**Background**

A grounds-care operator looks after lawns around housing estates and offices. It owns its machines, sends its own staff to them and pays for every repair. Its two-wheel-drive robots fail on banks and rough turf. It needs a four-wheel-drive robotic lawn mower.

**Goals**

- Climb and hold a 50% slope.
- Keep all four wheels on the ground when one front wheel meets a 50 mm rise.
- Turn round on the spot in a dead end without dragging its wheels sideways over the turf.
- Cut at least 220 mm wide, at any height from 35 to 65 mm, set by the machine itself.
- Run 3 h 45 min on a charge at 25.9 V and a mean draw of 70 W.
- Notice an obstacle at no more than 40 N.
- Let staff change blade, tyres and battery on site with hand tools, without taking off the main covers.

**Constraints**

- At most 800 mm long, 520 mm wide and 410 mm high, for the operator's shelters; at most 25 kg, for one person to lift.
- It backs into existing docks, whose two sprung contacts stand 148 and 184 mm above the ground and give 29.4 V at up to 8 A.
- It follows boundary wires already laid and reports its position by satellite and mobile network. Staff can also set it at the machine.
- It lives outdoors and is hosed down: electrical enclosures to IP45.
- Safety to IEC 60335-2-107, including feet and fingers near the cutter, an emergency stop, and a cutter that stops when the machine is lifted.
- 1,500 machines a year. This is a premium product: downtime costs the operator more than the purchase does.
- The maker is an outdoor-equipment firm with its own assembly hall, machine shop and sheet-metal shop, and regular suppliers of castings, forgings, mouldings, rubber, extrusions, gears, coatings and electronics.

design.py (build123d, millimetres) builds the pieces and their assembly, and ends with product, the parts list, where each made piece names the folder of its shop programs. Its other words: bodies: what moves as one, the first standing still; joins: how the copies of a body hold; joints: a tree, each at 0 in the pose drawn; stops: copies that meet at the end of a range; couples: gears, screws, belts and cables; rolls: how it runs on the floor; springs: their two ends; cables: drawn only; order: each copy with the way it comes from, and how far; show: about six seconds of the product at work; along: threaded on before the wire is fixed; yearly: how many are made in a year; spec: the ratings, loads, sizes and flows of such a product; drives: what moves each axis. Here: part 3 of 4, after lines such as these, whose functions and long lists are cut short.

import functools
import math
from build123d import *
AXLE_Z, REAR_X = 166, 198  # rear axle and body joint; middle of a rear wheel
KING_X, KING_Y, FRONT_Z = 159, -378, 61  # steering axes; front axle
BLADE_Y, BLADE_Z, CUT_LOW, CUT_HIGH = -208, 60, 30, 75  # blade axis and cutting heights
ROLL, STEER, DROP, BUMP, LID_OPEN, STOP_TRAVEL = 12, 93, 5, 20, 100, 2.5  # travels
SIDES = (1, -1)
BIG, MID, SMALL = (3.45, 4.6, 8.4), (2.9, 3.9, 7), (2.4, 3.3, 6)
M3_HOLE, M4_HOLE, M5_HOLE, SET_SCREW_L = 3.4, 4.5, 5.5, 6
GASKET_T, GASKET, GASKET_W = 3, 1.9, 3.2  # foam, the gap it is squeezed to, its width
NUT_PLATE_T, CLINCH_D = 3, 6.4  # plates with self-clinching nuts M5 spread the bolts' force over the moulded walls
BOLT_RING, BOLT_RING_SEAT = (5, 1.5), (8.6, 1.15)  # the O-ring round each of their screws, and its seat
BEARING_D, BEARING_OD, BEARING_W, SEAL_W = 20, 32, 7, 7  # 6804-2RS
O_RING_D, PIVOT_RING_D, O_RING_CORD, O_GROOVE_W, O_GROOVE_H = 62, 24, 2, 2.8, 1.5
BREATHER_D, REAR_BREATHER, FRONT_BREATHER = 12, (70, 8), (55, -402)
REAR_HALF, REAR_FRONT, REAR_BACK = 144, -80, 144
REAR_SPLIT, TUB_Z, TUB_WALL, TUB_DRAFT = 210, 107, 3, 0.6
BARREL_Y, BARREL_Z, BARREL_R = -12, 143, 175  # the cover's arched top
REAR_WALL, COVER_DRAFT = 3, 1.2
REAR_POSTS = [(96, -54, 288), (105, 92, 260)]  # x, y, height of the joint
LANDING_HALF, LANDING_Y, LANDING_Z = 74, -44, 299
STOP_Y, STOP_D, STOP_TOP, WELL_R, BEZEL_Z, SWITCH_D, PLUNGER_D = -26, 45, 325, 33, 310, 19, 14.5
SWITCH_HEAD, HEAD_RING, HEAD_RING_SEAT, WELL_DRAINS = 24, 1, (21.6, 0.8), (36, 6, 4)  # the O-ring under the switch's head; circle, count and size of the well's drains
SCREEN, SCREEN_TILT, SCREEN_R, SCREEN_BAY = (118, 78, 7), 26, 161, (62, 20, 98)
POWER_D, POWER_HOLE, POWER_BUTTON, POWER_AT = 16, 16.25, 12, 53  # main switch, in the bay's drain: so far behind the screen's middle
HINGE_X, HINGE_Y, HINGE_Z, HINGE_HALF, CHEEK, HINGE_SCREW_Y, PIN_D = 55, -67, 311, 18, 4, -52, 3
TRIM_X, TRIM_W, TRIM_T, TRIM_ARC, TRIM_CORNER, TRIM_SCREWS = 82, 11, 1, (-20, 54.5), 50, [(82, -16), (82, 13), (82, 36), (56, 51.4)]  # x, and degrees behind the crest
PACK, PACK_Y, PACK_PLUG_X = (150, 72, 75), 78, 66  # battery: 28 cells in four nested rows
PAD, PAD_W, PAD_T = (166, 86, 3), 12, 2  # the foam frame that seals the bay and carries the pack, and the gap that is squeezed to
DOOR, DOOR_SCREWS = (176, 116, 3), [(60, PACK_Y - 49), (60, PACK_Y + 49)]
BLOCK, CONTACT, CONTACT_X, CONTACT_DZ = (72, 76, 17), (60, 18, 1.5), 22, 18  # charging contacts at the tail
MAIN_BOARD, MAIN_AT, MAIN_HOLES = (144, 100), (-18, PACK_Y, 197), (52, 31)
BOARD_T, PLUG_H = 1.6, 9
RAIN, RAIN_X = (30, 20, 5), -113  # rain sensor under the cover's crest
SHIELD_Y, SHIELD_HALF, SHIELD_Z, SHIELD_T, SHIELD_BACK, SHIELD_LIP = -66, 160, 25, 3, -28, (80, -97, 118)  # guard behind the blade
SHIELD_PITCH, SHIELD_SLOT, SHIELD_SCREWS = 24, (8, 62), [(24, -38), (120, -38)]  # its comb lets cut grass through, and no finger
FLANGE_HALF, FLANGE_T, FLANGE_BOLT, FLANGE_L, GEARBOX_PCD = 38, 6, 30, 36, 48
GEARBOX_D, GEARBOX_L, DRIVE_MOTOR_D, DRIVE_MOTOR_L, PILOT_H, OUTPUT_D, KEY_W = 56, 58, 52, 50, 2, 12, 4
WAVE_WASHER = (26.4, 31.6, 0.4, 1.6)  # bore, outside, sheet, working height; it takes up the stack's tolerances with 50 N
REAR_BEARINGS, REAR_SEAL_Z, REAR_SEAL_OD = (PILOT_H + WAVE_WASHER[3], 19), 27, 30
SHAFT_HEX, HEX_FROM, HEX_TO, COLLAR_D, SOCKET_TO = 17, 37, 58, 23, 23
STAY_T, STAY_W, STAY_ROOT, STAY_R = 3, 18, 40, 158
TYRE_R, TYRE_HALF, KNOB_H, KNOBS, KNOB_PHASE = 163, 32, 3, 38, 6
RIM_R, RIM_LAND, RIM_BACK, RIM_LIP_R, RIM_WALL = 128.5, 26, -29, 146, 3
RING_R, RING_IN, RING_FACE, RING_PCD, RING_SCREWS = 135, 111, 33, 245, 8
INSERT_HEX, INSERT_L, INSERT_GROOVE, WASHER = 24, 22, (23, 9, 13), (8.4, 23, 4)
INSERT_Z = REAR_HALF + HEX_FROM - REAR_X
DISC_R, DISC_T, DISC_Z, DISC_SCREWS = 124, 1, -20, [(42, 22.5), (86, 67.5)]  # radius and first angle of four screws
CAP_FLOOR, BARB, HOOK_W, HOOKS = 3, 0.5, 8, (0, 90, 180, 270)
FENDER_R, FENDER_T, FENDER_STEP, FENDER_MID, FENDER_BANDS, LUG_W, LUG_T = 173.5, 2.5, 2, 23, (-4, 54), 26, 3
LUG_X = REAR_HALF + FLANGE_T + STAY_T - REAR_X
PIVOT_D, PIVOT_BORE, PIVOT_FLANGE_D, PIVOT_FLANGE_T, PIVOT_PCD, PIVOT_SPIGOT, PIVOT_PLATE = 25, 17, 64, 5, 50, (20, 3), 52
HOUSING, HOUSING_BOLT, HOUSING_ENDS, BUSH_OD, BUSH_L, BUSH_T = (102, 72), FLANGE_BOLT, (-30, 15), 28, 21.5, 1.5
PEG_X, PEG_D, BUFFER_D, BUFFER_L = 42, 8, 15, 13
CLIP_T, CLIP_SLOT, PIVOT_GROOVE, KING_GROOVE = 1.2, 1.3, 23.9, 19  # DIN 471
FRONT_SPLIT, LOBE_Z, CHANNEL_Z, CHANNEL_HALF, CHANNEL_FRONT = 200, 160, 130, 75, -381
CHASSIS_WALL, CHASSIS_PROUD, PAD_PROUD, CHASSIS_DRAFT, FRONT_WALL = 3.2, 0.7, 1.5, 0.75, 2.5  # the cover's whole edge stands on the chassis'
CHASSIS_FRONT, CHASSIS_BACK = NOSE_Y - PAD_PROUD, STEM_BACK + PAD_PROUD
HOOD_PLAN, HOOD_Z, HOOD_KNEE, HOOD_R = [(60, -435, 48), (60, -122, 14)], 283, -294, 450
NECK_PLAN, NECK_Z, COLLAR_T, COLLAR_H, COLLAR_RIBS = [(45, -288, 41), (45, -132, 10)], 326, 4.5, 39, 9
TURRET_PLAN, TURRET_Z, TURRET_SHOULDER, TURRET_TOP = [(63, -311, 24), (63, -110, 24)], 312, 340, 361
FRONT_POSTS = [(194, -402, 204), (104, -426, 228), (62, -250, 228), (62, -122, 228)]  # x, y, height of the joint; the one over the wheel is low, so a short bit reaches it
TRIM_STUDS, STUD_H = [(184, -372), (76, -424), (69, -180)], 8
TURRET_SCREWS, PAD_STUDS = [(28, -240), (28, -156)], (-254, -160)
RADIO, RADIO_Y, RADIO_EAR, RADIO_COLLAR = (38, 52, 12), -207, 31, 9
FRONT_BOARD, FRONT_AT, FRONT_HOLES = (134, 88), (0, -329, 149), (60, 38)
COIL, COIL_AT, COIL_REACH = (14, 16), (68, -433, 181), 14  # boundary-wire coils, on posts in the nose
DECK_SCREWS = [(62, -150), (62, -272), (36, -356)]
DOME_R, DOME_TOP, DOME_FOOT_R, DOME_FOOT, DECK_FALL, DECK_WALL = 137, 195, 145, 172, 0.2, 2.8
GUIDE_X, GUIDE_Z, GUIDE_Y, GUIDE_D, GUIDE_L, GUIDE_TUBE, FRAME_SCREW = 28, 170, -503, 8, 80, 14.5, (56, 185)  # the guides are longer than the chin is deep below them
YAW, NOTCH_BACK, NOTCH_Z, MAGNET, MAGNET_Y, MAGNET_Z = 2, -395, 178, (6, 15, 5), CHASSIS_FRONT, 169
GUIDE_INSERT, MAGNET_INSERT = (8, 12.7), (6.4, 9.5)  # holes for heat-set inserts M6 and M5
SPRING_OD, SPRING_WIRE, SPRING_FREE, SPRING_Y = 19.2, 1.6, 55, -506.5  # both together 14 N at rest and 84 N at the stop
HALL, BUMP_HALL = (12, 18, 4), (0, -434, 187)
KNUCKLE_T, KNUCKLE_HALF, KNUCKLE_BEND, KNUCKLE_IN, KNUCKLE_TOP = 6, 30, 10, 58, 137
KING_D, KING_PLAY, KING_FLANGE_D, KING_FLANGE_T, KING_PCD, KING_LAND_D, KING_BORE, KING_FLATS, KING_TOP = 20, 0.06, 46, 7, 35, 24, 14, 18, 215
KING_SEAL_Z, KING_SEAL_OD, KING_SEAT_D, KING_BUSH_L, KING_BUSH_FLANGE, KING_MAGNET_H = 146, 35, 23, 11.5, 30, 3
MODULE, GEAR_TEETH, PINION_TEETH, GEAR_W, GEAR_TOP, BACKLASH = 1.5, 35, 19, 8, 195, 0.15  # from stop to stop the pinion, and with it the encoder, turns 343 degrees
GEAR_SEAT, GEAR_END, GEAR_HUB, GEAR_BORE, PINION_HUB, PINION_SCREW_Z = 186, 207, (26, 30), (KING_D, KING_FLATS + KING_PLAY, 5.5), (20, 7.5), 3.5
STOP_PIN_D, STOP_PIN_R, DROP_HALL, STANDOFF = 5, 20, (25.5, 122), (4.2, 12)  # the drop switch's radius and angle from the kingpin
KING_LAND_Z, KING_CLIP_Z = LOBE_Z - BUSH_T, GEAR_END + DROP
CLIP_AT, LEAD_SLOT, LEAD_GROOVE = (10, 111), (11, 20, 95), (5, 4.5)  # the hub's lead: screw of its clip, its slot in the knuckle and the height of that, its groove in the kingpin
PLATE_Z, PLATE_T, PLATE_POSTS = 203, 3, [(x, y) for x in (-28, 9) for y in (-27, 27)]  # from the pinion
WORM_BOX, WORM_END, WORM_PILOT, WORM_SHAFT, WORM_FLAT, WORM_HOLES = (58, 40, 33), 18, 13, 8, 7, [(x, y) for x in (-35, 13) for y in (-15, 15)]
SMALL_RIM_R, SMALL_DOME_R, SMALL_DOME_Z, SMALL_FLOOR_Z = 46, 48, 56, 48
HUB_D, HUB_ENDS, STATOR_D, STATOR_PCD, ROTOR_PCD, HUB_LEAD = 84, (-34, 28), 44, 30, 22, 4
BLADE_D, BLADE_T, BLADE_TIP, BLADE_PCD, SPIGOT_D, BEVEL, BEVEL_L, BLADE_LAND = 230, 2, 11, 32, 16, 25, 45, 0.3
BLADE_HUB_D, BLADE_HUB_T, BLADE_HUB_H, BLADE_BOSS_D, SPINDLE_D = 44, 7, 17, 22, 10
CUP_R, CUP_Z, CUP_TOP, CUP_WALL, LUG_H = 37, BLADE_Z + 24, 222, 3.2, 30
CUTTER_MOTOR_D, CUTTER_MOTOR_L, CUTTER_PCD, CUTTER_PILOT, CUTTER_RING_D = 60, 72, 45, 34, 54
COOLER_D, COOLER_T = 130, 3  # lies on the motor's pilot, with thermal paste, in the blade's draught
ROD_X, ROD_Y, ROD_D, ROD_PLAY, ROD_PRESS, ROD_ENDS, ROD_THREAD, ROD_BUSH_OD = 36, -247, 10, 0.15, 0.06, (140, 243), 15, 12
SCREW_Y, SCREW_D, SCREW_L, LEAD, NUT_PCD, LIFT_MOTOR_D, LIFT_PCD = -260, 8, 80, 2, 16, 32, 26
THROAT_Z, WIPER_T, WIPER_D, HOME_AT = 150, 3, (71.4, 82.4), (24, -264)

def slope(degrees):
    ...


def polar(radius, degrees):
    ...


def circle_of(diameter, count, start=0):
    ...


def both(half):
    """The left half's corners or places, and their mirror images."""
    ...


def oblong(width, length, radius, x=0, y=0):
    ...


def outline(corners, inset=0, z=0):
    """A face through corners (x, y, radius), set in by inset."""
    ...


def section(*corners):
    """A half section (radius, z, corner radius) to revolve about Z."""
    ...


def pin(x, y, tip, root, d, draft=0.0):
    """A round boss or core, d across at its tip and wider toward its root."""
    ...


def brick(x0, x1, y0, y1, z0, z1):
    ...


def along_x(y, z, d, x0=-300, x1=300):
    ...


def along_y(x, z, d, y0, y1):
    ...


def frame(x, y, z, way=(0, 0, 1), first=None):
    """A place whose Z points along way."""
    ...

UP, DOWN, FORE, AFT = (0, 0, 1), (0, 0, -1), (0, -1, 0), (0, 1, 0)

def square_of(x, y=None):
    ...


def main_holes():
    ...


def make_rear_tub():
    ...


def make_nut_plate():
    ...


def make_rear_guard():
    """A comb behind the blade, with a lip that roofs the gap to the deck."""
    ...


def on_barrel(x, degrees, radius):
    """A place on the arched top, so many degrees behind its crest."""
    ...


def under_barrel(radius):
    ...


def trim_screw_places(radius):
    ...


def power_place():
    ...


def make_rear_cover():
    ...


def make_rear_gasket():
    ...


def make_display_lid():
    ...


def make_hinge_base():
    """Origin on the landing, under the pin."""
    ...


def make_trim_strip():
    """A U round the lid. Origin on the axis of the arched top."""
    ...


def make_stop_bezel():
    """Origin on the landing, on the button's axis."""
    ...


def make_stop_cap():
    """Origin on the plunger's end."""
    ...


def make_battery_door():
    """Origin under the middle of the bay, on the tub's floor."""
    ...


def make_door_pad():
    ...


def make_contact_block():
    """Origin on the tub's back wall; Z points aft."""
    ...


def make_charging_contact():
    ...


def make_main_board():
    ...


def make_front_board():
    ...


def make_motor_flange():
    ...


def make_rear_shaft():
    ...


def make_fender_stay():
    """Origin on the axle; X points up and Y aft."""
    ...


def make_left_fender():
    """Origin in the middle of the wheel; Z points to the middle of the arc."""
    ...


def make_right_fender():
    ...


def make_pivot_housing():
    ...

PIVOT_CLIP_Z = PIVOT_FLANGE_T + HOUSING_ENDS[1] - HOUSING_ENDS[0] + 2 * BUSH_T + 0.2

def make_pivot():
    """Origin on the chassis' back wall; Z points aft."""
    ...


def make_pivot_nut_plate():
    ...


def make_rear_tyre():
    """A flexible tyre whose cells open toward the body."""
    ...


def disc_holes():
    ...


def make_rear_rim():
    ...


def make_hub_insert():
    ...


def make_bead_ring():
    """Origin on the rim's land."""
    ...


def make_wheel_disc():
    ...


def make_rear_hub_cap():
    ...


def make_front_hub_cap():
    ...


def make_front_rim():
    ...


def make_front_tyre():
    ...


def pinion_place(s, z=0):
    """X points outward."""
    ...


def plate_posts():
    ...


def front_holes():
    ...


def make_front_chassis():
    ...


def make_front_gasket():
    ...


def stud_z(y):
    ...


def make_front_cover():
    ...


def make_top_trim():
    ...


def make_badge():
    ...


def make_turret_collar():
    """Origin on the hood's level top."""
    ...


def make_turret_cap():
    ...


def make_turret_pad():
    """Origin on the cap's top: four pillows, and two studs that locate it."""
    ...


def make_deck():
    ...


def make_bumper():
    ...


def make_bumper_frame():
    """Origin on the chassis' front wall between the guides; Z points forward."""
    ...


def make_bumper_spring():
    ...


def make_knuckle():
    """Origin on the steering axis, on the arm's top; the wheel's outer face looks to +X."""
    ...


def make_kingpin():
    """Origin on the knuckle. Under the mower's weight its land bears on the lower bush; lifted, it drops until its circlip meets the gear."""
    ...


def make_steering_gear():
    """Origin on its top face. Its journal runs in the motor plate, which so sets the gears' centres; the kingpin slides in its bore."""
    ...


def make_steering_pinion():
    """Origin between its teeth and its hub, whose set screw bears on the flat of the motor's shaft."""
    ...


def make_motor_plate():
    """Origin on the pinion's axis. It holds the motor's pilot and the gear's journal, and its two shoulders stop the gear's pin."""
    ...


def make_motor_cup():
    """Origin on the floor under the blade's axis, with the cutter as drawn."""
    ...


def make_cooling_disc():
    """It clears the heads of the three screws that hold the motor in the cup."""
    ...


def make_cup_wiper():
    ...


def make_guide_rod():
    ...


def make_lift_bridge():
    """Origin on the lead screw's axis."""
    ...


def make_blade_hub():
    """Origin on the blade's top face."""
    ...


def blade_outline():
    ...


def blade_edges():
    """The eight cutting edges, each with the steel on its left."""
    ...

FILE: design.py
def make_star_blade():
    with BuildPart() as blade:
        extrude(blade_outline(), BLADE_T, dir=UP)
        Hole(SPIGOT_D / 2 + 0.1)
        with PolarLocations(BLADE_PCD / 2, 4, 45):
            Hole(M5_HOLE / 2)
        for start, end in blade_edges():
            across = Plane(start, x_dir=Vector(UP).cross(end - start), z_dir=end - start)
            extrude(across * outline([(-1, BLADE_LAND - slope(BEVEL)), (6, BLADE_LAND + 6 * slope(BEVEL)), (-1, 4)]), (end - start).length, dir=(end - start).normalized(), mode=Mode.SUBTRACT)
    return blade.part


# ---------------------------------------------------------------- bought parts
def stepped(*steps):
    """A turned body from steps (diameter, from, to)."""
    with BuildPart() as body:
        add([pin(0, 0, z0, z1, d) for d, z0, z1 in steps])
    return body.part


def hexagon(flats, z):
    return outline(circle_of(flats / math.cos(math.pi / 6), 6), 0, z)


@functools.cache
def ring(bore, outside, z0, z1):
    with BuildPart() as part:
        revolve(section((bore / 2, z0), (outside / 2, z0), (outside / 2, z1), (bore / 2, z1)), Axis.Z)
    return part.part


@functools.cache
def screw(kind, d, length):
    """ISO4762, ISO7380 or ISO4017, under its head."""
    head, high, key = {"ISO4762": {4: (7, 4, 3), 5: (8.5, 5, 4)}, "ISO7380": {3: (5.7, 1.65, 2), 4: (7.6, 2.2, 2.5), 5: (9.5, 2.75, 3)}, "ISO4017": {8: (13, 5.3, 0)}}[kind][d]
    shank = [(0, -length), (d * 0.38, -length), (d / 2, d * 0.12 - length), (d / 2, 0)]
    top = {"ISO4762": [(head / 2, 0), (head / 2, high * 0.9), (head * 0.45, high), (0, high)], "ISO4017": [(0, 0)],
           "ISO7380": [(head / 2, 0), (head / 2, high * 0.15), (head * 0.45, high * 0.4), (head * 0.2, high), (0, high)]}[kind]
    with BuildPart() as part:
        revolve(section(*shank, *top), Axis.Z)
        if key:
            extrude(hexagon(key, high), high * 0.55, dir=DOWN, mode=Mode.SUBTRACT)
        else:
            extrude(hexagon(head, 0), high, dir=UP)
    return part.part


@functools.cache
def tapping_screw(d, length):
    head, high = d * 1.9, d * 0.83
    with BuildPart() as part:
        revolve(section((0, -length), (d * 0.1, -length), (d / 2, d * 0.8 - length), (d / 2, 0), (head / 2, 0), (head / 2, high * 0.58), (head * 0.33, high), (0, high)), Axis.Z)
        add([brick(-a, a, -b, b, high * 0.46, high) for a, b in ((d * 0.45, d * 0.1), (d * 0.1, d * 0.45))], mode=Mode.SUBTRACT)
    return part.part


@functools.cache
def nut(d, plain=False):
    """With a nylon insert to ISO 10511, or plain to ISO 4032."""
    flats, high, collar = {3: (5.5, 2.4, 4), 4: (7, 3.2, 5), 5: (8, 4.7, 6.2)}[d]
    with BuildPart() as part:
        extrude(hexagon(flats, 0), high, dir=UP)
        if not plain:
            add(pin(0, 0, collar, high, flats * 0.8, 17))
        Hole(d / 2)
    return part.part


@functools.cache
def shaft_seal(bore, outside):
    r, o = bore / 2, outside / 2
    with BuildPart() as seal:
        revolve(section((r + 1.4, 0), (o - 0.4, 0), (o, 0.7), (o, SEAL_W), (o - 1.2, SEAL_W), (o - 1.2, 2), (r + 2, 2), (r + 2, 6.4), (r + 1.4, 6.4), (r, 5)), Axis.Z)
    return seal.part


@functools.cache
def flanged_bush(bore, outside, length, flange, thick):
    with BuildPart() as bush:
        revolve(section((bore / 2, thick - length), (outside / 2 - 0.4, thick - length), (outside / 2, thick - length + 0.8), (outside / 2, 0), (flange / 2, 0), (flange / 2, thick), (bore / 2, thick)), Axis.Z)
    return bush.part


@functools.cache
def circlip(groove, lug):
    with BuildPart() as clip:
        with BuildSketch():
            with Locations((0, 0.5)):
                Circle(groove / 2 + 2.2)
            with Locations((0, -groove / 2 - lug / 2 + 1.5)):
                Rectangle(11.6, lug + 2)
            Circle(groove / 2, mode=Mode.SUBTRACT)
            Rectangle(3.6, groove, align=(Align.CENTER, Align.MAX), mode=Mode.SUBTRACT)
            with Locations(*[(s * 3.8, -groove / 2 - lug / 2 + 0.9) for s in SIDES]):
                Circle(1, mode=Mode.SUBTRACT)
        extrude(amount=CLIP_T)
    return clip.part


@functools.cache
def o_ring(bore, cord=O_RING_CORD):
    with BuildPart() as seal:
        Torus((bore + cord) / 2, cord / 2)
    return seal.part


@functools.cache
def make_wave_washer():
    bore, outside, sheet, high = WAVE_WASHER
    wave = lambda d: Edge.make_spline([(*polar(d / 2, a), (high - sheet) / 2 * (1 + math.cos(math.radians(3 * a)))) for a in range(0, 360, 10)], periodic=True)
    with BuildPart() as washer:
        extrude(Face.make_surface_from_curves(wave(bore), wave(outside)), amount=sheet, dir=UP)
    return washer.part


@functools.cache
def make_clinch_nut():
    with BuildPart() as part:
        add(stepped((8.7, 0, 2), (CLINCH_D, -0.9, 0)))
        Hole(2.5)
    return part.part


@functools.cache
def make_stop_pin():
    r, length = STOP_PIN_D / 2, GEAR_END - GEAR_TOP + GEAR_W
    with BuildPart() as part:
        revolve(section((0, 0), (r - 0.5, 0), (r, 0.5), (r, length - 0.5), (r - 0.5, length), (0, length)), Axis.Z)
    return part.part


@functools.cache
def make_rear_gearmotor():
    with BuildPart() as motor:
        add(stepped((GEARBOX_D, -GEARBOX_L, 0), (DRIVE_MOTOR_D, -GEARBOX_L - DRIVE_MOTOR_L, -GEARBOX_L), (BEARING_OD - 0.05, 0, PILOT_H)))
        add([pin(0, 0, 0.5, PILOT_H, 27), pin(0, 0, -15, 1, OUTPUT_D + 0.1), *[pin(x, y, -10, 0, 4) for x, y in circle_of(GEARBOX_PCD, 4)]], mode=Mode.SUBTRACT)
    return motor.part


@functools.cache
def make_rear_gearmotor_shaft():
    with BuildPart() as shaft:
        add(stepped((OUTPUT_D, -15, SOCKET_TO - 2)))
        add(brick(3, OUTPUT_D / 2 + 1.5, -KEY_W / 2 + 0.01, KEY_W / 2 - 0.01, 4, SOCKET_TO - 4))
    return shaft.part


@functools.cache
def make_hinge_pin():
    r, length = PIN_D / 2, 2 * HINGE_HALF
    with BuildPart() as part:
        revolve(section((r - 0.6, 0), (r - 0.3, 0), (r, 0.6), (r, length - 0.6), (r - 0.3, length), (r - 0.6, length)), Axis.Z)
        add(brick(0, PIN_D, -0.18, 0.18, 0, length), mode=Mode.SUBTRACT)
    return part.part


@functools.cache
def make_kingpin_grommet():
    """Origin under its collar; on a kingpin it reaches through the ring magnet and holds it down."""
    r = KING_BORE / 2 + 0.7
    with BuildPart() as grommet:
        revolve(section((HUB_LEAD / 2, -11), (r - 1.2, -11), (r, -9.5), (r, 0), (r + 1.3, 0), (r + 1.3, 2, 1), (HUB_LEAD / 2, 2)), Axis.Z)
    return grommet.part


def make_battery():
    with BuildPart() as pack:
        with BuildSketch():
            RectangleRounded(*PACK[:2], 4)
        extrude(amount=PACK[2])
        add(pin(PACK_PLUG_X, 0, PACK[2], PACK[2] + 9, 13))
    return pack.part


def make_touchscreen():
    with BuildPart() as screen:
        with BuildSketch():
            RectangleRounded(*SCREEN[:2], 4)
        extrude(amount=SCREEN[2])
    return screen.part


def make_stop_switch():
    with BuildPart() as switch:
        add(stepped((SWITCH_HEAD, 0, 2), (SWITCH_D, -18, 0), (17, -30, -18)))
        add(pin(0, 0, -3 - STOP_TRAVEL, 2, PLUNGER_D + 0.1), mode=Mode.SUBTRACT)
    return switch.part


def make_power_switch():
    with BuildPart() as switch:
        add(stepped((POWER_D + 2, 0, 2), (POWER_D, -15, 0), (POWER_D - 2, -26, -15)))
        add([brick(s * 3, s * 3.5, -1.4, 1.4, -33, -26) for s in SIDES])
        add(pin(0, 0, -3 - STOP_TRAVEL, 2, POWER_BUTTON + 0.1), mode=Mode.SUBTRACT)
    return switch.part


@functools.cache
def make_wire_coil():
    """Origin under its screw; the coil stands along X from there."""
    with BuildPart() as coil:
        extrude(outline(oblong(COIL_REACH + 4, 8, 2, COIL_REACH / 2 - 2)), 2, dir=UP)
        Hole(SMALL[1] / 2)
        add(pin(COIL_REACH, 0, 0, COIL[1], COIL[0]))
    return coil.part


@functools.cache
def panel_nut(d, flats, high):
    with BuildPart() as part:
        extrude(hexagon(flats, 0), high, dir=DOWN)
        Hole(d / 2)
    return part.part


@functools.cache
def make_breather():
    with BuildPart() as breather:
        extrude(hexagon(17, 0), 3, dir=UP)
        add(stepped((16, 3, 6), (BREATHER_D, -10, 0)))
    return breather.part


def make_rain_sensor():
    """Its adhesive pad follows the cover's arch."""
    crest = BARREL_Z + BARREL_R - REAR_WALL
    with BuildPart() as sensor:
        extrude(outline(oblong(*RAIN[:2], 3, RAIN_X, BARREL_Y), 0, crest - RAIN[2]), RAIN[2] + 1, dir=UP)
        add(under_barrel(BARREL_R - REAR_WALL), mode=Mode.INTERSECT)
    return sensor.part

@functools.cache
def make_lead_clip():
    """Origin under the cable, which runs along Y."""
    r, t = HUB_LEAD / 2, 1.2
    with BuildPart() as clip:
        add([along_y(0, r + t, HUB_LEAD + 2 * t, -5, 5), brick(0, 15, -5, 5, 0, 2 * t + 0.2)])
        add([along_y(0, r + t, HUB_LEAD, -5, 5), brick(0, 15, -5, 5, t, t + 0.2), pin(CLIP_AT[0], 0, 0, 3, 4.4)], mode=Mode.SUBTRACT)
    return clip.part


def make_radio_module():
    with BuildPart() as radio:
        extrude(outline(oblong(*RADIO[:2], 3)), RADIO[2], dir=UP)
        extrude(outline(oblong(10, 2 * RADIO_EAR + 9, 3)), 2, dir=UP)
        add([pin(0, s * RADIO_EAR, 0, 2, SMALL[1]) for s in SIDES], mode=Mode.SUBTRACT)
    return radio.part


@functools.cache
def make_hall_switch():
    """The slot in its flange sets the switching point."""
    with BuildPart() as switch:
        extrude(outline(oblong(*HALL[:2], 1.5, 0, HALL[1] / 2 - 4)), HALL[2], dir=UP)
        with BuildSketch():
            SlotCenterToCenter(2.4, SMALL[1], rotation=90)
        extrude(amount=HALL[2], mode=Mode.SUBTRACT)
    return switch.part


@functools.cache
def make_ring_terminal():
    with BuildPart() as terminal:
        add([pin(0, 0, 0, 0.8, 6.6), brick(0, 8, -2, 2, 0, 0.8), along_x(0, 2.3, 4.6, 7, 16)])
        Hole(2.15)
    return terminal.part


@functools.cache
def make_guide_screw():
    with BuildPart() as part:
        add(stepped((6, -11, -2.6), (4.6, -2.6, 0), (GUIDE_D, 0, GUIDE_L), (13, GUIDE_L, GUIDE_L + 5.5)))
        extrude(hexagon(4, GUIDE_L + 5.5), 3.3, dir=DOWN, mode=Mode.SUBTRACT)
    return part.part


@functools.cache
def make_steering_motor():
    length, width, high = WORM_BOX
    with BuildPart() as motor:
        extrude(outline(oblong(length, width, 3, WORM_END - length / 2)), high, dir=DOWN)
        add([pin(0, 0, 0, 2, WORM_PILOT), along_x(0, -high / 2, 31.5, WORM_END - length, WORM_END - length - 52), pin(0, 0, -high, -high - 2, 24)])
        add([pin(0, 0, 2, -high + 3, WORM_SHAFT + 0.1), *[pin(x, y, 0, -6, 4) for x, y in WORM_HOLES]], mode=Mode.SUBTRACT)
    return motor.part


@functools.cache
def make_steering_motor_shaft():
    with BuildPart() as shaft:
        add(stepped((WORM_SHAFT, 3 - WORM_BOX[2], 16)))
        add(brick(WORM_FLAT - WORM_SHAFT / 2, 9, -9, 9, 3, 16), mode=Mode.SUBTRACT)
    return shaft.part


@functools.cache
def make_hub_motor_stator():
    with BuildPart() as stator:
        add(stepped((STATOR_D, -KNUCKLE_IN, HUB_ENDS[0] - 0.5), (17, HUB_ENDS[0] - 0.5, -26), (70, -26, 12), (17, 12, 26)))
        add([pin(x, y, -KNUCKLE_IN, 12 - KNUCKLE_IN, 5) for x, y in circle_of(STATOR_PCD, 4, 45)], mode=Mode.SUBTRACT)
    return stator.part


@functools.cache
def make_hub_motor_drum():
    with BuildPart() as drum:
        add(stepped((HUB_D, *HUB_ENDS), (32, HUB_ENDS[1], SMALL_FLOOR_Z - CAP_FLOOR)))
        add(stepped((17.1, HUB_ENDS[0], 26.05), (71, -26.05, 12.5)), mode=Mode.SUBTRACT)
        add([pin(x, y, SMALL_FLOOR_Z, SMALL_FLOOR_Z - CAP_FLOOR - 11, 4) for x, y in circle_of(ROTOR_PCD, 3)], mode=Mode.SUBTRACT)
    return drum.part


def make_blade_motor():
    with BuildPart() as motor:
        add(stepped((CUTTER_MOTOR_D, 0, CUTTER_MOTOR_L), (CUTTER_PILOT, -CUP_WALL, 0)))
        add([pin(0, 0, -CUP_WALL, 60, 12.1), *[pin(x, y, 0, 7, 4) for x, y in circle_of(CUTTER_PCD, 6)]], mode=Mode.SUBTRACT)
    return motor.part


def make_blade_motor_shaft():
    shoulder, end = BLADE_Z + BLADE_T + BLADE_HUB_H - CUP_Z - CUP_WALL, BLADE_Z + 0.5 - CUP_Z - CUP_WALL
    with BuildPart() as shaft:
        add(stepped((12, shoulder, 60), (SPINDLE_D, end, shoulder)))
        add([brick(SPINDLE_D / 2 - 0.5, 9, -9, 9, shoulder - 9, shoulder - 1), pin(0, 0, end, end + 16, 5)], mode=Mode.SUBTRACT)
    return shaft.part


@functools.cache
def set_screw():
    with BuildPart() as part:
        revolve(section((0, -SET_SCREW_L), (1.9, -SET_SCREW_L), (2.5, 0.6 - SET_SCREW_L), (2.5, 0), (0, 0)), Axis.Z)
        extrude(hexagon(2.5, 0), 2.3, dir=DOWN, mode=Mode.SUBTRACT)
    return part.part


def make_lift_motor():
    with BuildPart() as motor:
        add(stepped((LIFT_MOTOR_D, 0, 28), (28, 28, 64), (16, -2, 0)))
        add([pin(0, 0, -2, 12, SCREW_D + 0.1), *[pin(x, y, 0, 6, 3) for x, y in circle_of(LIFT_PCD, 2, 90)]], mode=Mode.SUBTRACT)
    return motor.part


def make_lift_nut():
    with BuildPart() as part:
        add(stepped((22, -3.5, 0), (10.2, -15, -3.5)))
        Hole(SCREW_D / 2)
        with PolarLocations(NUT_PCD / 2, 2):
            Hole(1.5)
    return part.part


# ---------------------------------------------------------------- places; the left side comes first
FLIP = Rot(180, 0, 0)
flanges = [frame(s * REAR_HALF, 0, AXLE_Z, (s, 0, 0)) for s in SIDES]
rear_shafts = [f * Rot(0, 0, (s - 1) * KNOB_PHASE) for s, f in zip(SIDES, flanges)]
rear_wheels = [shaft * Pos(0, 0, REAR_X - REAR_HALF) for shaft in rear_shafts]
front_wheels = [frame(s * KING_X, KING_Y, FRONT_Z, (s, 0, 0)) for s in SIDES]
kings = [Pos(s * KING_X, KING_Y) * Rot(0, 0, 90 - 90 * s) for s in SIDES]
housing, pivot, tail = frame(0, REAR_FRONT, AXLE_Z, FORE), frame(0, CHASSIS_BACK, AXLE_Z, AFT), frame(0, REAR_BACK, AXLE_Z, AFT)
spindle, lead_screw = Pos(0, BLADE_Y), Pos(0, SCREW_Y)
clips = [k * frame(-KNUCKLE_IN - KNUCKLE_T, 0, CLIP_AT[1], (-1, 0, 0), (0, 1, 0)) for k in kings]
drop_switches = [k * Rot(0, 0, s * DROP_HALL[1]) * Pos(DROP_HALL[0], 0, KING_TOP) * Rot(0, 0, 90) for s, k in zip(SIDES, kings)]
coils = [Pos(s * COIL_AT[0], *COIL_AT[1:]) * Rot(0, 0, 90 - 90 * s) for s in SIDES]
breathers = [(frame(*REAR_BREATHER, TUB_Z, DOWN), TUB_WALL), (frame(*FRONT_BREATHER, LOBE_Z, DOWN), CHASSIS_WALL)]
BRIDGE_TOP = ROD_ENDS[1] + PLATE_T


def tub_wall(z):
    return TUB_WALL + (REAR_SPLIT + 1 - z) * slope(TUB_DRAFT)


def on_studs(lift, shim=0):
    """Places on the contacts' studs, so far inside the tub; shim is for the two that carry a terminal."""
    return [tail * Pos(x, y, -tub_wall(AXLE_Z - y - 3) - lift - shim * (x > 0)) * Rot(0, 0, -90) * FLIP for x, y in square_of(CONTACT_X, CONTACT_DZ)]


def chassis_wall(z):
    """Through the upright pads at nose and tail."""
    return CHASSIS_WALL + PAD_PROUD - CHASSIS_PROUD + (FRONT_SPLIT - z) * slope(CHASSIS_DRAFT)


def inside_wall(place, wall, draft):
    """Flat on the inside of a drafted wall; the place's X points up and its Z out of the wall."""
    return place * Pos(0, 0, -wall) * Rot(0, -draft, 0) * FLIP


tub_plates = [inside_wall(place, tub_wall(AXLE_Z), TUB_DRAFT) for place in (*flanges, housing * Rot(0, 0, 90))]
pivot_plate = inside_wall(pivot * Rot(0, 0, -90), chassis_wall(AXLE_Z), CHASSIS_DRAFT)


def stay_tips(x):
    return [frame(s * x, y, AXLE_Z + z, (s, 0, 0)) for s in SIDES for y, z in [polar(STAY_R, 90 - a) for a in FENDER_BANDS]]


if __name__ == "__main__":
    big_screw, mid_screw, small_screw = tapping_screw(4.2, 16), tapping_screw(3.5, 13), tapping_screw(2.9, 9.5)
    inner_ring, outer_ring = ring(BEARING_D, 23.8, 0, BEARING_W), ring(24, BEARING_OD, 0, BEARING_W)
    assembly = Compound(children=[
        Pos() * make_rear_tub(),  # Rear tub-1
        Pos(0, 0, REAR_SPLIT + (GASKET - GASKET_T) / 2) * make_rear_gasket(),  # Rear gasket-1
        Pos() * make_rear_cover(),  # Rear cover-1
        *[frame(x, y, z - TUB_WALL, DOWN) * big_screw for x, y, z in both(REAR_POSTS)],  # Rear cover screw
        Pos() * make_display_lid(),  # Display lid-1
        *[Pos(s * HINGE_X, HINGE_Y, LANDING_Z) * make_hinge_base() for s in SIDES],  # Hinge base
        *[frame(s * (HINGE_X - HINGE_HALF), HINGE_Y, HINGE_Z, (s, 0, 0)) * make_hinge_pin() for s in SIDES],  # Hinge pin
        *[frame(s * HINGE_X, HINGE_SCREW_Y, LANDING_Z - REAR_WALL, DOWN) * mid_screw for s in SIDES],  # Hinge screw
        Pos(0, BARREL_Y, BARREL_Z) * make_trim_strip(),  # Trim strip-1
        *[place * screw("ISO7380", 3, 10) for place in trim_screw_places(BARREL_R + TRIM_T)],  # Strip screw
        *[place * FLIP * nut(3) for place in trim_screw_places(BARREL_R - REAR_WALL - 0.03)],  # Strip nut
        Pos(0, STOP_Y, LANDING_Z) * make_stop_bezel(),  # Stop bezel-1
        Pos(0, STOP_Y, BEZEL_Z) * make_stop_switch(),  # Stop switch-1
        Pos(0, STOP_Y, BEZEL_Z) * stepped((PLUNGER_D, -3, STOP_TOP - 3 - BEZEL_Z)),  # Stop switch plunger-1
        Pos(0, STOP_Y, LANDING_Z - REAR_WALL) * panel_nut(SWITCH_D, 22, 3),  # Stop switch nut-1
        Pos(0, STOP_Y, LANDING_Z + O_GROOVE_H / 2) * o_ring(SWITCH_D),  # Stop O-ring-1
        Pos(0, STOP_Y, BEZEL_Z - HEAD_RING_SEAT[1] / 2) * o_ring(SWITCH_D, HEAD_RING),  # Head O-ring-1
        power_place() * make_power_switch(),  # Power switch-1
        power_place() * stepped((POWER_BUTTON, -3, 2.3)),  # Power switch button-1
        power_place() * Pos(0, 0, -REAR_WALL) * panel_nut(POWER_D, 18, 3),  # Power switch nut-1
        Pos() * make_rain_sensor(),  # Rain sensor-1
        *[place * make_breather() for place, _ in breathers],  # Breather
        *[place * Pos(0, 0, -wall) * panel_nut(BREATHER_D, 17, 5) for place, wall in breathers],  # Breather nut
        Pos(0, STOP_Y, STOP_TOP - 3) * make_stop_cap(),  # Stop button cap-1
        on_barrel(0, SCREEN_TILT, SCREEN_R) * make_touchscreen(),  # Touchscreen-1
        Pos(0, PACK_Y, TUB_Z) * make_battery(),  # Battery-1
        Pos(0, PACK_Y, TUB_Z - (PAD_T + PAD[2]) / 2) * make_door_pad(),  # Door pad-1
        Pos(0, PACK_Y, TUB_Z) * make_battery_door(),  # Battery door-1
        *[frame(x, y, TUB_Z - PAD_T - DOOR[2], DOWN) * big_screw for x, y in both(DOOR_SCREWS)],  # Door screw
        Pos() * make_rear_guard(),  # Rear guard-1
        *[frame(x, y, TUB_Z - SHIELD_T, DOWN) * big_screw for x, y in both(SHIELD_SCREWS)],  # Guard screw
        tail * make_contact_block(),  # Contact block-1
        *[tail * Pos(0, s * CONTACT_DZ, BLOCK[2]) * make_charging_contact() for s in SIDES],  # Charging contact
        *[tail * Pos(x, y, BLOCK[2] + CONTACT[2]) * screw("ISO7380", 4, 35) for x, y in square_of(CONTACT_X, CONTACT_DZ)],  # Contact screw
        *[tail * Pos(x, y, BLOCK[2]) * FLIP * nut(4, True) for x, y in square_of(CONTACT_X, CONTACT_DZ)],  # Stud nut
        *[place * nut(4, True) for place in on_studs(0)],  # Sealing nut
        *[place * make_ring_terminal() for place in on_studs(3.2)[:2]],  # Ring terminal
        *[place * nut(4) for place in on_studs(3.2, 0.8)],  # Contact nut
        Pos(*MAIN_AT) * make_main_board(),  # Main board-1
        *[Pos(x, y, MAIN_AT[2] + BOARD_T) * small_screw for x, y in main_holes()],  # Main board screw
        *[f * make_motor_flange() for f in flanges],  # Motor flange
        *[f * Pos(0, 0, O_GROOVE_H / 2) * o_ring(O_RING_D) for f in (*flanges, housing)],  # Flange O-ring
        *[place * make_nut_plate() for place in tub_plates],  # Nut plate
        *[f * Pos(x, y, BOLT_RING_SEAT[1] / 2) * o_ring(*BOLT_RING) for f in (*flanges, housing) for x, y in square_of(FLANGE_BOLT)],  # Bolt O-ring
        *[f * make_rear_gearmotor() for f in flanges],  # Rear gearmotor
        *[f * make_rear_gearmotor_shaft() for f in rear_shafts],  # Rear gearmotor shaft
        *[f * Pos(x, y, FLANGE_T) * screw("ISO4762", 4, 12) for f in flanges for x, y in circle_of(GEARBOX_PCD, 4)],  # Gearbox screw
        *[f * make_rear_shaft() for f in rear_shafts],  # Rear shaft
        *[f * Pos(0, 0, z) * inner_ring for f in flanges for z in REAR_BEARINGS],  # Axle bearing inner
        *[f * Pos(0, 0, z) * outer_ring for f in flanges for z in REAR_BEARINGS],  # Axle bearing outer
        *[f * Pos(0, 0, PILOT_H) * make_wave_washer() for f in flanges],  # Wave washer
        *[f * Pos(0, 0, REAR_SEAL_Z + SEAL_W) * FLIP * shaft_seal(BEARING_D, REAR_SEAL_OD) for f in flanges],  # Axle seal
        *[frame(s * (REAR_HALF + FLANGE_T + STAY_T / 2) + STAY_T / 2, 0, AXLE_Z, (-1, 0, 0)) * make_fender_stay() for s in SIDES],  # Fender stay
        *[f * Pos(x, y, FLANGE_T + STAY_T) * screw("ISO4762", 5, 20) for f in flanges for x, y in square_of(FLANGE_BOLT)],  # Flange screw
        *[place * Pos(x, y, NUT_PLATE_T) * make_clinch_nut() for place in tub_plates[:2] for x, y in square_of(FLANGE_BOLT)],  # Flange nut
        Pos(REAR_X, 0, AXLE_Z) * Rot(-FENDER_MID, 0, 0) * make_left_fender(),  # Left fender-1
        Pos(-REAR_X, 0, AXLE_Z) * Rot(-FENDER_MID, 0, 0) * make_right_fender(),  # Right fender-1
        *[place * FLIP * screw("ISO7380", 4, 12) for place in stay_tips(REAR_HALF + FLANGE_T)],  # Fender screw
        *[place * nut(4) for place in stay_tips(REAR_X + LUG_X + LUG_T + 0.05)],  # Fender nut
        *[w * make_rear_rim() for w in rear_wheels],  # Rear rim
        *[w * Pos(0, 0, INSERT_Z) * make_hub_insert() for w in rear_wheels],  # Hub insert
        *[w * make_rear_tyre() for w in rear_wheels],  # Rear tyre
        *[w * Pos(0, 0, RIM_LAND) * make_bead_ring() for w in rear_wheels],  # Bead ring
        *[w * Pos(x, y, RIM_LAND + 2.5) * mid_screw for w in rear_wheels for x, y in circle_of(RING_PCD, RING_SCREWS)],  # Ring screw
        *[w * Pos(0, 0, DISC_Z - DISC_T) * make_wheel_disc() for w in rear_wheels],  # Wheel disc
        *[w * Pos(x, y, DISC_Z - DISC_T) * FLIP * mid_screw for w in rear_wheels for x, y in disc_holes()],  # Disc screw
        *[w * Pos(0, 0, INSERT_Z + INSERT_L) * ring(*WASHER[:2], 0, WASHER[2]) for w in rear_wheels],  # Wheel washer
        *[w * Pos(0, 0, INSERT_Z + INSERT_L + WASHER[2]) * screw("ISO4017", 8, 20) for w in rear_wheels],  # Wheel bolt
        *[w * Pos(0, 0, INSERT_Z + INSERT_L) * make_rear_hub_cap() for w in rear_wheels],  # Rear hub cap
        housing * make_pivot_housing(),  # Pivot housing-1
        *[housing * Pos(x, y, FLANGE_T) * screw("ISO7380", 5, 16) for x, y in square_of(HOUSING_BOLT)],  # Housing screw
        *[tub_plates[2] * Pos(x, y, NUT_PLATE_T) * make_clinch_nut() for x, y in square_of(HOUSING_BOLT)],  # Housing nut
        *[housing * Pos(0, 0, z) * turn * flanged_bush(PIVOT_D, BUSH_OD, BUSH_L, 35, BUSH_T) for z, turn in zip(HOUSING_ENDS, (FLIP, Pos()))],  # Pivot bush
        *[housing * Pos(s * PEG_X, 0, FLANGE_T) * ring(PEG_D, BUFFER_D, 0, BUFFER_L) for s in SIDES],  # Roll buffer
        pivot * make_pivot(),  # Pivot-1
        *[place * o_ring(PIVOT_RING_D) for place in (housing * Pos(0, 0, sum(HOUSING_ENDS) / 2), pivot * Pos(0, 0, -O_GROOVE_H / 2))],  # Pivot O-ring
        pivot * Pos(0, 0, PIVOT_CLIP_Z) * circlip(PIVOT_GROOVE, 4.4),  # Pivot circlip-1
        *[pivot * Pos(x, y, PIVOT_FLANGE_T) * screw("ISO7380", 5, 16) for x, y in circle_of(PIVOT_PCD, 4, 45)],  # Pivot screw
        *[pivot * Pos(x, y, -BOLT_RING_SEAT[1] / 2) * o_ring(*BOLT_RING) for x, y in circle_of(PIVOT_PCD, 4, 45)],  # Pivot bolt O-ring
        pivot_plate * make_pivot_nut_plate(),  # Pivot nut plate-1
        *[pivot_plate * Pos(x, y, NUT_PLATE_T) * make_clinch_nut() for x, y in circle_of(PIVOT_PCD, 4, 45)],  # Pivot nut
        Pos() * make_front_chassis(),  # Front chassis-1
        Pos(0, 0, FRONT_SPLIT + (GASKET - GASKET_T) / 2) * make_front_gasket(),  # Front gasket-1
        Pos() * make_front_cover(),  # Front cover-1
        *[frame(x, y, z - CHASSIS_WALL, DOWN) * big_screw for x, y, z in both(FRONT_POSTS)],  # Front cover screw
        Pos() * make_top_trim(),  # Top trim-1
        *[frame(x, y, stud_z(y) - FRONT_WALL, DOWN) * small_screw for x, y in both(TRIM_STUDS)],  # Top trim screw
        Pos() * make_badge(),  # Badge-1
        Pos(0, 0, HOOD_Z) * make_turret_collar(),  # Turret collar-1
        Pos() * make_turret_cap(),  # Turret cap-1
        *[frame(x, y, NECK_Z - FRONT_WALL, DOWN) * big_screw for x, y in both(TURRET_SCREWS)],  # Turret screw
        Pos(0, 0, TURRET_TOP) * make_turret_pad(),  # Turret pad-1
        Pos(0, RADIO_Y, NECK_Z) * make_radio_module(),  # Radio module-1
        *[Pos(0, RADIO_Y + s * RADIO_EAR, NECK_Z + 2) * small_screw for s in SIDES],  # Radio screw
        frame(0, RADIO_Y, NECK_Z - RADIO_COLLAR, DOWN) * make_kingpin_grommet(),  # Radio grommet-1
        Pos() * make_deck(),  # Deck-1
        *[frame(x, y, CHANNEL_Z - DECK_WALL, DOWN) * big_screw for x, y in both(DECK_SCREWS)],  # Deck screw
        Pos(*FRONT_AT) * make_front_board(),  # Front board-1
        *[Pos(x, y, FRONT_AT[2] + BOARD_T) * small_screw for x, y in front_holes()],  # Front board screw
        *[place * make_wire_coil() for place in coils],  # Wire coil
        *[place * Pos(0, 0, 2) * small_screw for place in coils],  # Coil screw
        Pos() * make_bumper(),  # Bumper-1
        frame(0, CHASSIS_FRONT, GUIDE_Z, FORE) * make_bumper_frame(),  # Bumper frame-1
        *[frame(x, CHASSIS_FRONT + chassis_wall(z - 3), z, AFT) * mid_screw for x, z in both([FRAME_SCREW])],  # Frame screw
        *[frame(s * GUIDE_X, GUIDE_Y, GUIDE_Z, AFT) * ring(6, GUIDE_INSERT[0], -GUIDE_INSERT[1], 0) for s in SIDES],  # Bumper insert
        *[frame(s * GUIDE_X, GUIDE_Y, GUIDE_Z, AFT) * make_guide_screw() for s in SIDES],  # Guide screw
        *[frame(s * GUIDE_X, SPRING_Y, GUIDE_Z, AFT) * make_bumper_spring() for s in SIDES],  # Bumper spring
        frame(0, MAGNET_Y, MAGNET_Z, AFT) * ring(5, MAGNET_INSERT[0], -MAGNET_INSERT[1], 0),  # Magnet insert-1
        frame(0, MAGNET_Y, MAGNET_Z, AFT) * ring(*MAGNET[:2], 0, MAGNET[2]),  # Bumper magnet-1
        frame(0, MAGNET_Y + MAGNET[2], MAGNET_Z, AFT) * screw("ISO7380", 5, 12),  # Magnet screw-1
        frame(HOME_AT[0], HOME_AT[1] + 5, CUP_TOP, DOWN) * stepped((6, 0, 3)),  # Magnet-1
        *[place * make_hall_switch() for place in (Pos(*BUMP_HALL) * Rot(0, 0, 180), Pos(*HOME_AT, BRIDGE_TOP), *drop_switches)],  # Hall switch
        Pos(*BUMP_HALL) * Pos(0, 0, HALL[2]) * small_screw,  # Bump switch screw-1
        Pos(*HOME_AT, BRIDGE_TOP + HALL[2]) * screw("ISO7380", 3, 12),  # Home switch screw-1
        frame(*HOME_AT, ROD_ENDS[1], DOWN) * nut(3),  # Home switch nut-1
        *[place * Pos(0, 0, -STANDOFF[1]) * ring(3, STANDOFF[0], 0, STANDOFF[1]) for place in drop_switches],  # Drop switch standoff
        *[place * Pos(0, 0, HALL[2]) * screw("ISO7380", 3, 8) for place in drop_switches],  # Drop switch screw
        *[k * Pos(0, 0, KNUCKLE_TOP) * make_kingpin() for k in kings],  # Kingpin
        *[k * frame(0, 0, z, way) * flanged_bush(KING_D, KING_SEAT_D, KING_BUSH_L, KING_BUSH_FLANGE, BUSH_T) for k in kings for z, way in ((LOBE_Z, DOWN), (GEAR_SEAT - BUSH_T, UP))],  # Kingpin bush
        *[k * Pos(0, 0, KING_SEAL_Z) * shaft_seal(KING_LAND_D, KING_SEAL_OD) for k in kings],  # Kingpin seal
        *[k * Pos(0, 0, GEAR_TOP) * make_steering_gear() for k in kings],  # Steering gear
        *[k * Pos(STOP_PIN_R, 0, GEAR_TOP - GEAR_W) * make_stop_pin() for k in kings],  # Steering stop pin
        *[k * Pos(0, 0, KING_CLIP_Z) * circlip(KING_GROOVE, 4) for k in kings],  # Kingpin circlip
        *[k * Pos(0, 0, KING_TOP) * ring(KING_BORE, KING_D, 0, KING_MAGNET_H) for k in kings],  # Kingpin magnet
        *[k * Pos(0, 0, KING_TOP + KING_MAGNET_H) * make_kingpin_grommet() for k in kings],  # Kingpin grommet
        *[pinion_place(s, GEAR_TOP) * make_steering_pinion() for s in SIDES],  # Steering pinion
        *[pinion_place(s, GEAR_TOP) * frame(WORM_FLAT - WORM_SHAFT / 2 + SET_SCREW_L, 0, PINION_SCREW_Z, (1, 0, 0)) * set_screw() for s in SIDES],  # Pinion set screw
        *[pinion_place(s, PLATE_Z) * make_motor_plate() for s in SIDES],  # Motor plate
        *[pinion_place(s, PLATE_Z + PLATE_T) * FLIP * make_steering_motor() for s in SIDES],  # Steering motor
        *[pinion_place(s, PLATE_Z + PLATE_T) * FLIP * make_steering_motor_shaft() for s in SIDES],  # Steering motor shaft
        *[pinion_place(s, PLATE_Z) * Pos(x, y) * FLIP * screw("ISO7380", 4, 8) for s in SIDES for x, y in WORM_HOLES],  # Steering motor screw
        *[Pos(x, y, PLATE_Z + PLATE_T) * big_screw for x, y in plate_posts()],  # Plate screw
        *[k * Pos(0, 0, KNUCKLE_TOP) * make_knuckle() for k in kings],  # Knuckle
        *[k * Pos(x, y, KNUCKLE_TOP - KNUCKLE_T) * FLIP * screw("ISO7380", 4, 12) for k in kings for x, y in circle_of(KING_PCD, 4, 45)],  # Knuckle screw
        *[place * make_lead_clip() for place in clips],  # Lead clip
        *[place * Pos(CLIP_AT[0], 0, 2.6) * screw("ISO7380", 4, 16) for place in clips],  # Clip screw
        *[place * Pos(CLIP_AT[0], 0, -KNUCKLE_T) * FLIP * nut(4) for place in clips],  # Clip nut
        *[w * make_hub_motor_stator() for w in front_wheels],  # Hub motor stator
        *[w * make_hub_motor_drum() for w in front_wheels],  # Hub motor drum
        *[w * Pos(x, y, -KNUCKLE_IN - KNUCKLE_T) * FLIP * screw("ISO7380", 5, 16) for w in front_wheels for x, y in circle_of(STATOR_PCD, 4, 45)],  # Stator screw
        *[w * make_front_rim() for w in front_wheels],  # Front rim
        *[w * make_front_tyre() for w in front_wheels],  # Front tyre
        *[w * Pos(x, y, SMALL_FLOOR_Z) * screw("ISO7380", 4, 12) for w in front_wheels for x, y in circle_of(ROTOR_PCD, 3)],  # Front rim screw
        *[w * Pos(0, 0, SMALL_FLOOR_Z) * make_front_hub_cap() for w in front_wheels],  # Front hub cap
        spindle * make_motor_cup(),  # Motor cup-1
        spindle * Pos(0, 0, CHANNEL_Z) * make_cup_wiper(),  # Cup wiper-1
        *[Pos(s * ROD_X, ROD_Y, ROD_ENDS[0]) * make_guide_rod() for s in SIDES],  # Guide rod
        *[frame(s * ROD_X, ROD_Y, z, way) * flanged_bush(ROD_D, ROD_BUSH_OD, 10, 18, 1) for z, way in ((CUP_TOP, UP), (CUP_TOP - LUG_H, DOWN)) for s in SIDES],  # Rod bush
        *[frame(s * ROD_X, ROD_Y, z, way) * screw("ISO7380", 5, 16) for z, way in ((ROD_ENDS[0] - 4, DOWN), (BRIDGE_TOP, UP)) for s in SIDES],  # Rod screw
        lead_screw * Pos(0, 0, ROD_ENDS[1]) * make_lift_bridge(),  # Lift bridge-1
        lead_screw * Pos(0, 0, BRIDGE_TOP) * make_lift_motor(),  # Lift motor-1
        lead_screw * Pos(0, 0, BRIDGE_TOP) * stepped((SCREW_D, -SCREW_L, 12)),  # Lift screw-1
        lead_screw * Pos(0, 0, CUP_TOP - CUP_WALL) * make_lift_nut(),  # Lift nut-1
        *[lead_screw * frame(x, y, ROD_ENDS[1], DOWN) * screw("ISO7380", 3, 8) for x, y in circle_of(LIFT_PCD, 2, 90)],  # Lift motor screw
        *[lead_screw * Pos(x, y, CUP_TOP) * screw("ISO7380", 3, 8) for x, y in circle_of(NUT_PCD, 2)],  # Lift nut screw
        spindle * Pos(0, 0, CUP_Z + CUP_WALL) * make_blade_motor(),  # Blade motor-1
        spindle * Pos(0, 0, CUP_Z + CUP_WALL) * make_blade_motor_shaft(),  # Blade motor shaft-1
        spindle * Pos(0, 0, CUP_Z + CUP_WALL - O_GROOVE_H / 2) * o_ring(CUTTER_RING_D),  # Motor O-ring-1
        *[spindle * frame(x, y, CUP_Z, DOWN) * screw("ISO7380", 4, 8) for x, y in circle_of(CUTTER_PCD, 3)],  # Blade motor screw
        spindle * Pos(0, 0, CUP_Z - COOLER_T) * make_cooling_disc(),  # Cooling disc-1
        *[spindle * frame(x, y, CUP_Z - COOLER_T, DOWN) * screw("ISO7380", 4, 12) for x, y in circle_of(CUTTER_PCD, 3, 60)],  # Cooling disc screw
        spindle * Pos(0, 0, BLADE_Z + BLADE_T) * make_blade_hub(),  # Blade hub-1
        spindle * frame(SPINDLE_D / 2 - 0.5 + SET_SCREW_L, 0, BLADE_Z + BLADE_T + BLADE_HUB_H - 5, (1, 0, 0)) * set_screw(),  # Hub set screw-1
        spindle * frame(0, 0, BLADE_Z, DOWN) * ring(5.3, 15, 0, 1.2),  # Spindle washer-1
        spindle * frame(0, 0, BLADE_Z - 1.2, DOWN) * screw("ISO7380", 5, 16),  # Spindle screw-1
        spindle * Pos(0, 0, BLADE_Z) * make_star_blade(),  # Star blade-1
        *[spindle * frame(x, y, BLADE_Z, DOWN) * screw("ISO7380", 5, 8) for x, y in circle_of(BLADE_PCD, 4, 45)],  # Blade screw
    ])

# ---------------------------------------------------------------- the product
WHITE, BLACK, GREY, BROWN, RUBBER = "#e9e9ea plastic", "#252527 plastic", "#3a3a3c plastic", "#6b4a36 plastic", "#262628 rubber"
DARK = "black zinc flake paint"
LEFT, RIGHT = (1, 0, 0), (-1, 0, 0)


def made(name, material, finish, **more):
    return {name: {"folder": name.lower().replace(" ", "_"), "material": material, "finish": finish, **more}}


def standard(size, *names, finish="stainless steel"):
    return {name: {"bought": size, "finish": finish} for name in names}


def unit(name, bought, material, finish, grams, threads=(), **more):
    return {name: {"bought": bought, "material": material, "finish": finish, "grams": grams, **more, **({"threads": list(threads)} if threads else {})}}


def tapped(d, places, z0, z1, male=False, pitch=None):
    return [{"male": male, "d": d, "pitch": pitch or {3: 0.5, 4: 0.7, 5: 0.8, 8: 1.25}[d], "from": [x, y, z0], "to": [x, y, z1]} for x, y in places]


def copies(*kinds):
    """Names of copies: a name alone is its first, (name, count) are all of them."""
    return [f"{name}-{k + 1}" for kind in kinds for name, count in [kind if isinstance(kind, tuple) else (kind, 1)] for k in range(count)]


def sided(n, *kinds):
    """The copies of the left (n = 0) or right (n = 1) side; (name, count) where a side has several."""
    return [f"{name}-{n * count + k + 1}" for kind in kinds for name, count in [kind if isinstance(kind, tuple) else (kind, 1)] for k in range(count)]


def put(names, way=None, travel=60, **more):
    return {"put": [names] if isinstance(names, str) else names, **({"from": list(way), "travel": travel} if way else {}), **more}


def built(group, steps, way, travel):
    return [{"group": group, "steps": steps}, put("@" + group, way, travel)]


def normal(degrees, way=1):
    return (0, way * math.sin(math.radians(degrees)), way * math.cos(math.radians(degrees)))


GEARMOTOR = "brushless planetary gear motor 56 mm, 24 V, 50 W, 100:1, 30 rpm, 10 N m, Hall encoder"
WORM_MOTOR = "worm gear motor 24 V 30 rpm, 1.8 N m, 58 x 40, shaft 8 mm, suppressed, with absolute encoder"
HUB_MOTOR = "brushless planetary hub motor 84 mm, 24 V, 20 W, 36:1, 80 rpm, 2 N m, Hall encoder and driver built in, IP66"
BLADE_MOTOR = "brushless motor 60 mm, 24 V, 125 W, 3000 rpm, 0.4 N m, Hall encoder, thermistor, sealed shaft"
LIFT_MOTOR = "lead screw gear motor 32 mm, 24 V, 120 rpm, 0.3 N m, Tr8 x 2 with nut, suppressed, with encoder"
BEARING, LOCKED = "sealed deep groove ball bearing 6804-2RS, 20 x 32 x 7", " with thread lock"
SEALED = " with sealing ring"  # screws and nuts at the sealed rooms carry a captive ring, which is not drawn
BREATHER = "screw-in breather M12 x 1.5 with PTFE membrane, sealing ring and nut, IP67"
GROMMET = "slit cable sealing plug for a 14 mm bore and a 4 mm cable, EPDM"
STOP_SWITCH = "panel push button 19 mm, momentary, two break contacts, 2 A, IP67"
POWER_SWITCH = "panel push button 16 mm, latching, flush, 3 A, IP67" + SEALED
pieces = {
    **made("Rear tub", "PP-GF30", BLACK), **made("Rear gasket", "foam", "black foam"), **made("Rear cover", "ASA", WHITE), **made("Display lid", "ASA", BROWN), **made("Hinge base", "PA6-GF30", GREY),
    **made("Trim strip", "stainless steel 304", "stainless steel"), **made("Stop bezel", "ASA", GREY), **made("Stop button cap", "PC", "#d8232a plastic"), **made("Door pad", "foam", "grey foam"),
    **made("Battery door", "ASA", BLACK), **made("Contact block", "PA6-GF30 V0", BLACK), **made("Charging contact", "stainless steel 304", "stainless steel"), **made("Main board", "FR4", "green"),
    **made("Motor flange", "aluminium A380", "aluminium"), **made("Rear shaft", "stainless steel 303", "stainless steel", threads=tapped(8, [(0, 0)], HEX_TO, HEX_TO - 20)),
    **made("Fender stay", "stainless steel 304", "black paint"), **made("Left fender", "PP", GREY), **made("Right fender", "PP", GREY), **made("Rear rim", "PA6-GF30", BLACK),
    **made("Hub insert", "stainless steel 303", "stainless steel"), **made("Rear tyre", "rubber EPDM", RUBBER), **made("Bead ring", "PA6-GF30", BLACK), **made("Wheel disc", "aluminium 5052-H32", "black paint"),
    **made("Rear hub cap", "ASA", BLACK), **made("Pivot housing", "aluminium A380", "aluminium"), **made("Pivot", "stainless steel 304", "stainless steel"),
    **made("Front chassis", "PP-GF30", BLACK), **made("Front gasket", "foam", "black foam"), **made("Front cover", "ASA", WHITE), **made("Top trim", "ASA", WHITE), **made("Badge", "ABS", "chrome"),
    **made("Turret collar", "rubber EPDM", RUBBER), **made("Turret cap", "ASA", WHITE), **made("Turret pad", "ASA", BROWN), **made("Deck", "PP", BLACK), **made("Front board", "FR4", "green"),
    **made("Bumper", "PP", "#2e2e30 plastic"), **made("Bumper frame", "acetal (POM)", "#111112 plastic"), **made("Bumper spring", "stainless steel 304", "stainless steel"),
    **made("Kingpin", "stainless steel 303", "stainless steel", threads=tapped(4, circle_of(KING_PCD, 4, 45), 0, KING_FLANGE_T)), **made("Steering gear", "aluminium 7075-T6", "dark grey anodised aluminium"),
    **made("Steering pinion", "stainless steel 303", "stainless steel"), **made("Motor plate", "stainless steel 304", "stainless steel"), **made("Knuckle", "aluminium 5052-H32", "black paint"),
    **made("Front rim", "PA6-GF30", BLACK), **made("Front tyre", "rubber EPDM", RUBBER), **made("Front hub cap", "ASA", BLACK), **made("Motor cup", "PA6-GF30", BLACK), **made("Cup wiper", "rubber NBR", "black rubber"),
    **made("Guide rod", "stainless steel 303", "stainless steel", threads=tapped(5, [(0, 0)], 0, ROD_THREAD) + tapped(5, [(0, 0)], ROD_ENDS[1] - ROD_ENDS[0], ROD_ENDS[1] - ROD_ENDS[0] - ROD_THREAD)),
    **made("Lift bridge", "stainless steel 304", "stainless steel"), **made("Blade hub", "aluminium 6061-T6", "aluminium"), **made("Star blade", "stainless spring steel 301", "stainless steel"),
    **made("Rear guard", "PP", BLACK), **made("Nut plate", "aluminium 5052-H32", "aluminium"), **made("Pivot nut plate", "aluminium 5052-H32", "aluminium"), **made("Cooling disc", "aluminium 5052-H32", "aluminium"),
    **standard("TAPPING 4.2x16", "Door screw", "Deck screw", "Plate screw", "Guard screw"), **standard("TAPPING 4.2x16" + SEALED, "Rear cover screw", "Front cover screw", "Turret screw"),
    **standard("TAPPING 3.5x13", "Disc screw"), **standard("TAPPING 3.5x13" + SEALED, "Hinge screw", "Frame screw"), **standard("TAPPING 3.5x13", "Ring screw", finish=DARK),
    **standard("TAPPING 2.9x9.5", "Main board screw", "Radio screw", "Front board screw", "Bump switch screw", "Coil screw"), **standard("TAPPING 2.9x9.5" + SEALED, "Top trim screw"),
    **standard("ISO7380 M3x8" + LOCKED, "Lift motor screw", "Lift nut screw", "Drop switch screw"), **standard("ISO7380 M3x10", "Strip screw"), **standard("ISO7380 M3x12", "Home switch screw"),
    **standard("ISO10511 M3", "Home switch nut"), **standard("ISO10511 M3" + SEALED, "Strip nut"),
    **standard("ISO7380 M4x8" + LOCKED, "Steering motor screw", "Blade motor screw"), **standard("ISO7380 M4x12" + LOCKED, "Knuckle screw", "Front rim screw", "Cooling disc screw"),
    **standard("ISO7380 M4x12", "Fender screw"), **standard("ISO7380 M4x16", "Clip screw", finish=DARK), **standard("ISO7380 M4x35", "Contact screw"), **standard("ISO4762 M4x12" + LOCKED + "," + SEALED, "Gearbox screw"),
    **standard("ISO10511 M4", "Contact nut", "Fender nut", "Clip nut"), **standard("ISO4032 M4" + LOCKED, "Stud nut"), **standard("ISO4032 M4" + SEALED, "Sealing nut"),
    **standard("ISO4762 M5x20" + LOCKED, "Flange screw"), **standard("ISO7380 M5x8" + LOCKED, "Blade screw"), **standard("ISO7380 M5x12" + LOCKED, "Magnet screw"),
    **standard("ISO7380 M5x16" + LOCKED, "Housing screw", "Pivot screw", "Spindle screw"), **standard("ISO7380 M5x16" + LOCKED + "," + SEALED, "Rod screw"),
    **standard("ISO7380 M5x16" + LOCKED, "Stator screw", finish=DARK), **standard("CLINCH M5", "Flange nut", "Housing nut", "Pivot nut"), **standard("ISO4017 M8x20" + LOCKED, "Wheel bolt"),
    **standard("ISO4026 M5x6" + LOCKED, "Hub set screw", "Pinion set screw"), **standard("STANDOFF M3x12", "Drop switch standoff"), **standard("ISO2338 5x20", "Steering stop pin"),
    **unit("Hinge pin", "slotted spring pin ISO 8752 3 x 36, A2", "stainless spring steel 301", "stainless steel", 1.2), **standard("MAGNET 6x3", "Magnet", finish="nickel"),
    **unit("Bumper insert", "heat-set insert M6, 12.7 long, for a hole of 8", "brass", "brass", 2.4, tapped(6, [(0, 0)], 0, -GUIDE_INSERT[1], False, 1)),  # both are drawn without their knurls
    **unit("Magnet insert", "heat-set insert M5, 9.5 long, for a hole of 6.4", "brass", "brass", 1, tapped(5, [(0, 0)], 0, -MAGNET_INSERT[1])),
    **unit("Bumper magnet", "ring magnet 15 x 6 x 5, magnetised along, neodymium, epoxy coated", "neodymium magnet", "black paint", 5.6),
    **unit("Kingpin magnet", "ring magnet 20 x 14 x 3, magnetised along, neodymium", "neodymium magnet", "nickel", 3.6),
    **unit("Wire coil", "boundary-wire pick-up coil 10 mH, potted, with screened lead", "PBT-GF30", "black plastic", 7),
    **unit("Wave washer", "wave spring washer for bearing 6201, 31.6 x 26.4 x 0.4, 50 N", "spring steel", "steel", 0.74, flexible=True),
    **standard("ORING 62x2", "Flange O-ring", finish="black rubber"), **standard("ORING 54x2", "Motor O-ring", finish="black rubber"), **standard("ORING 19x1", "Head O-ring", finish="black rubber"),
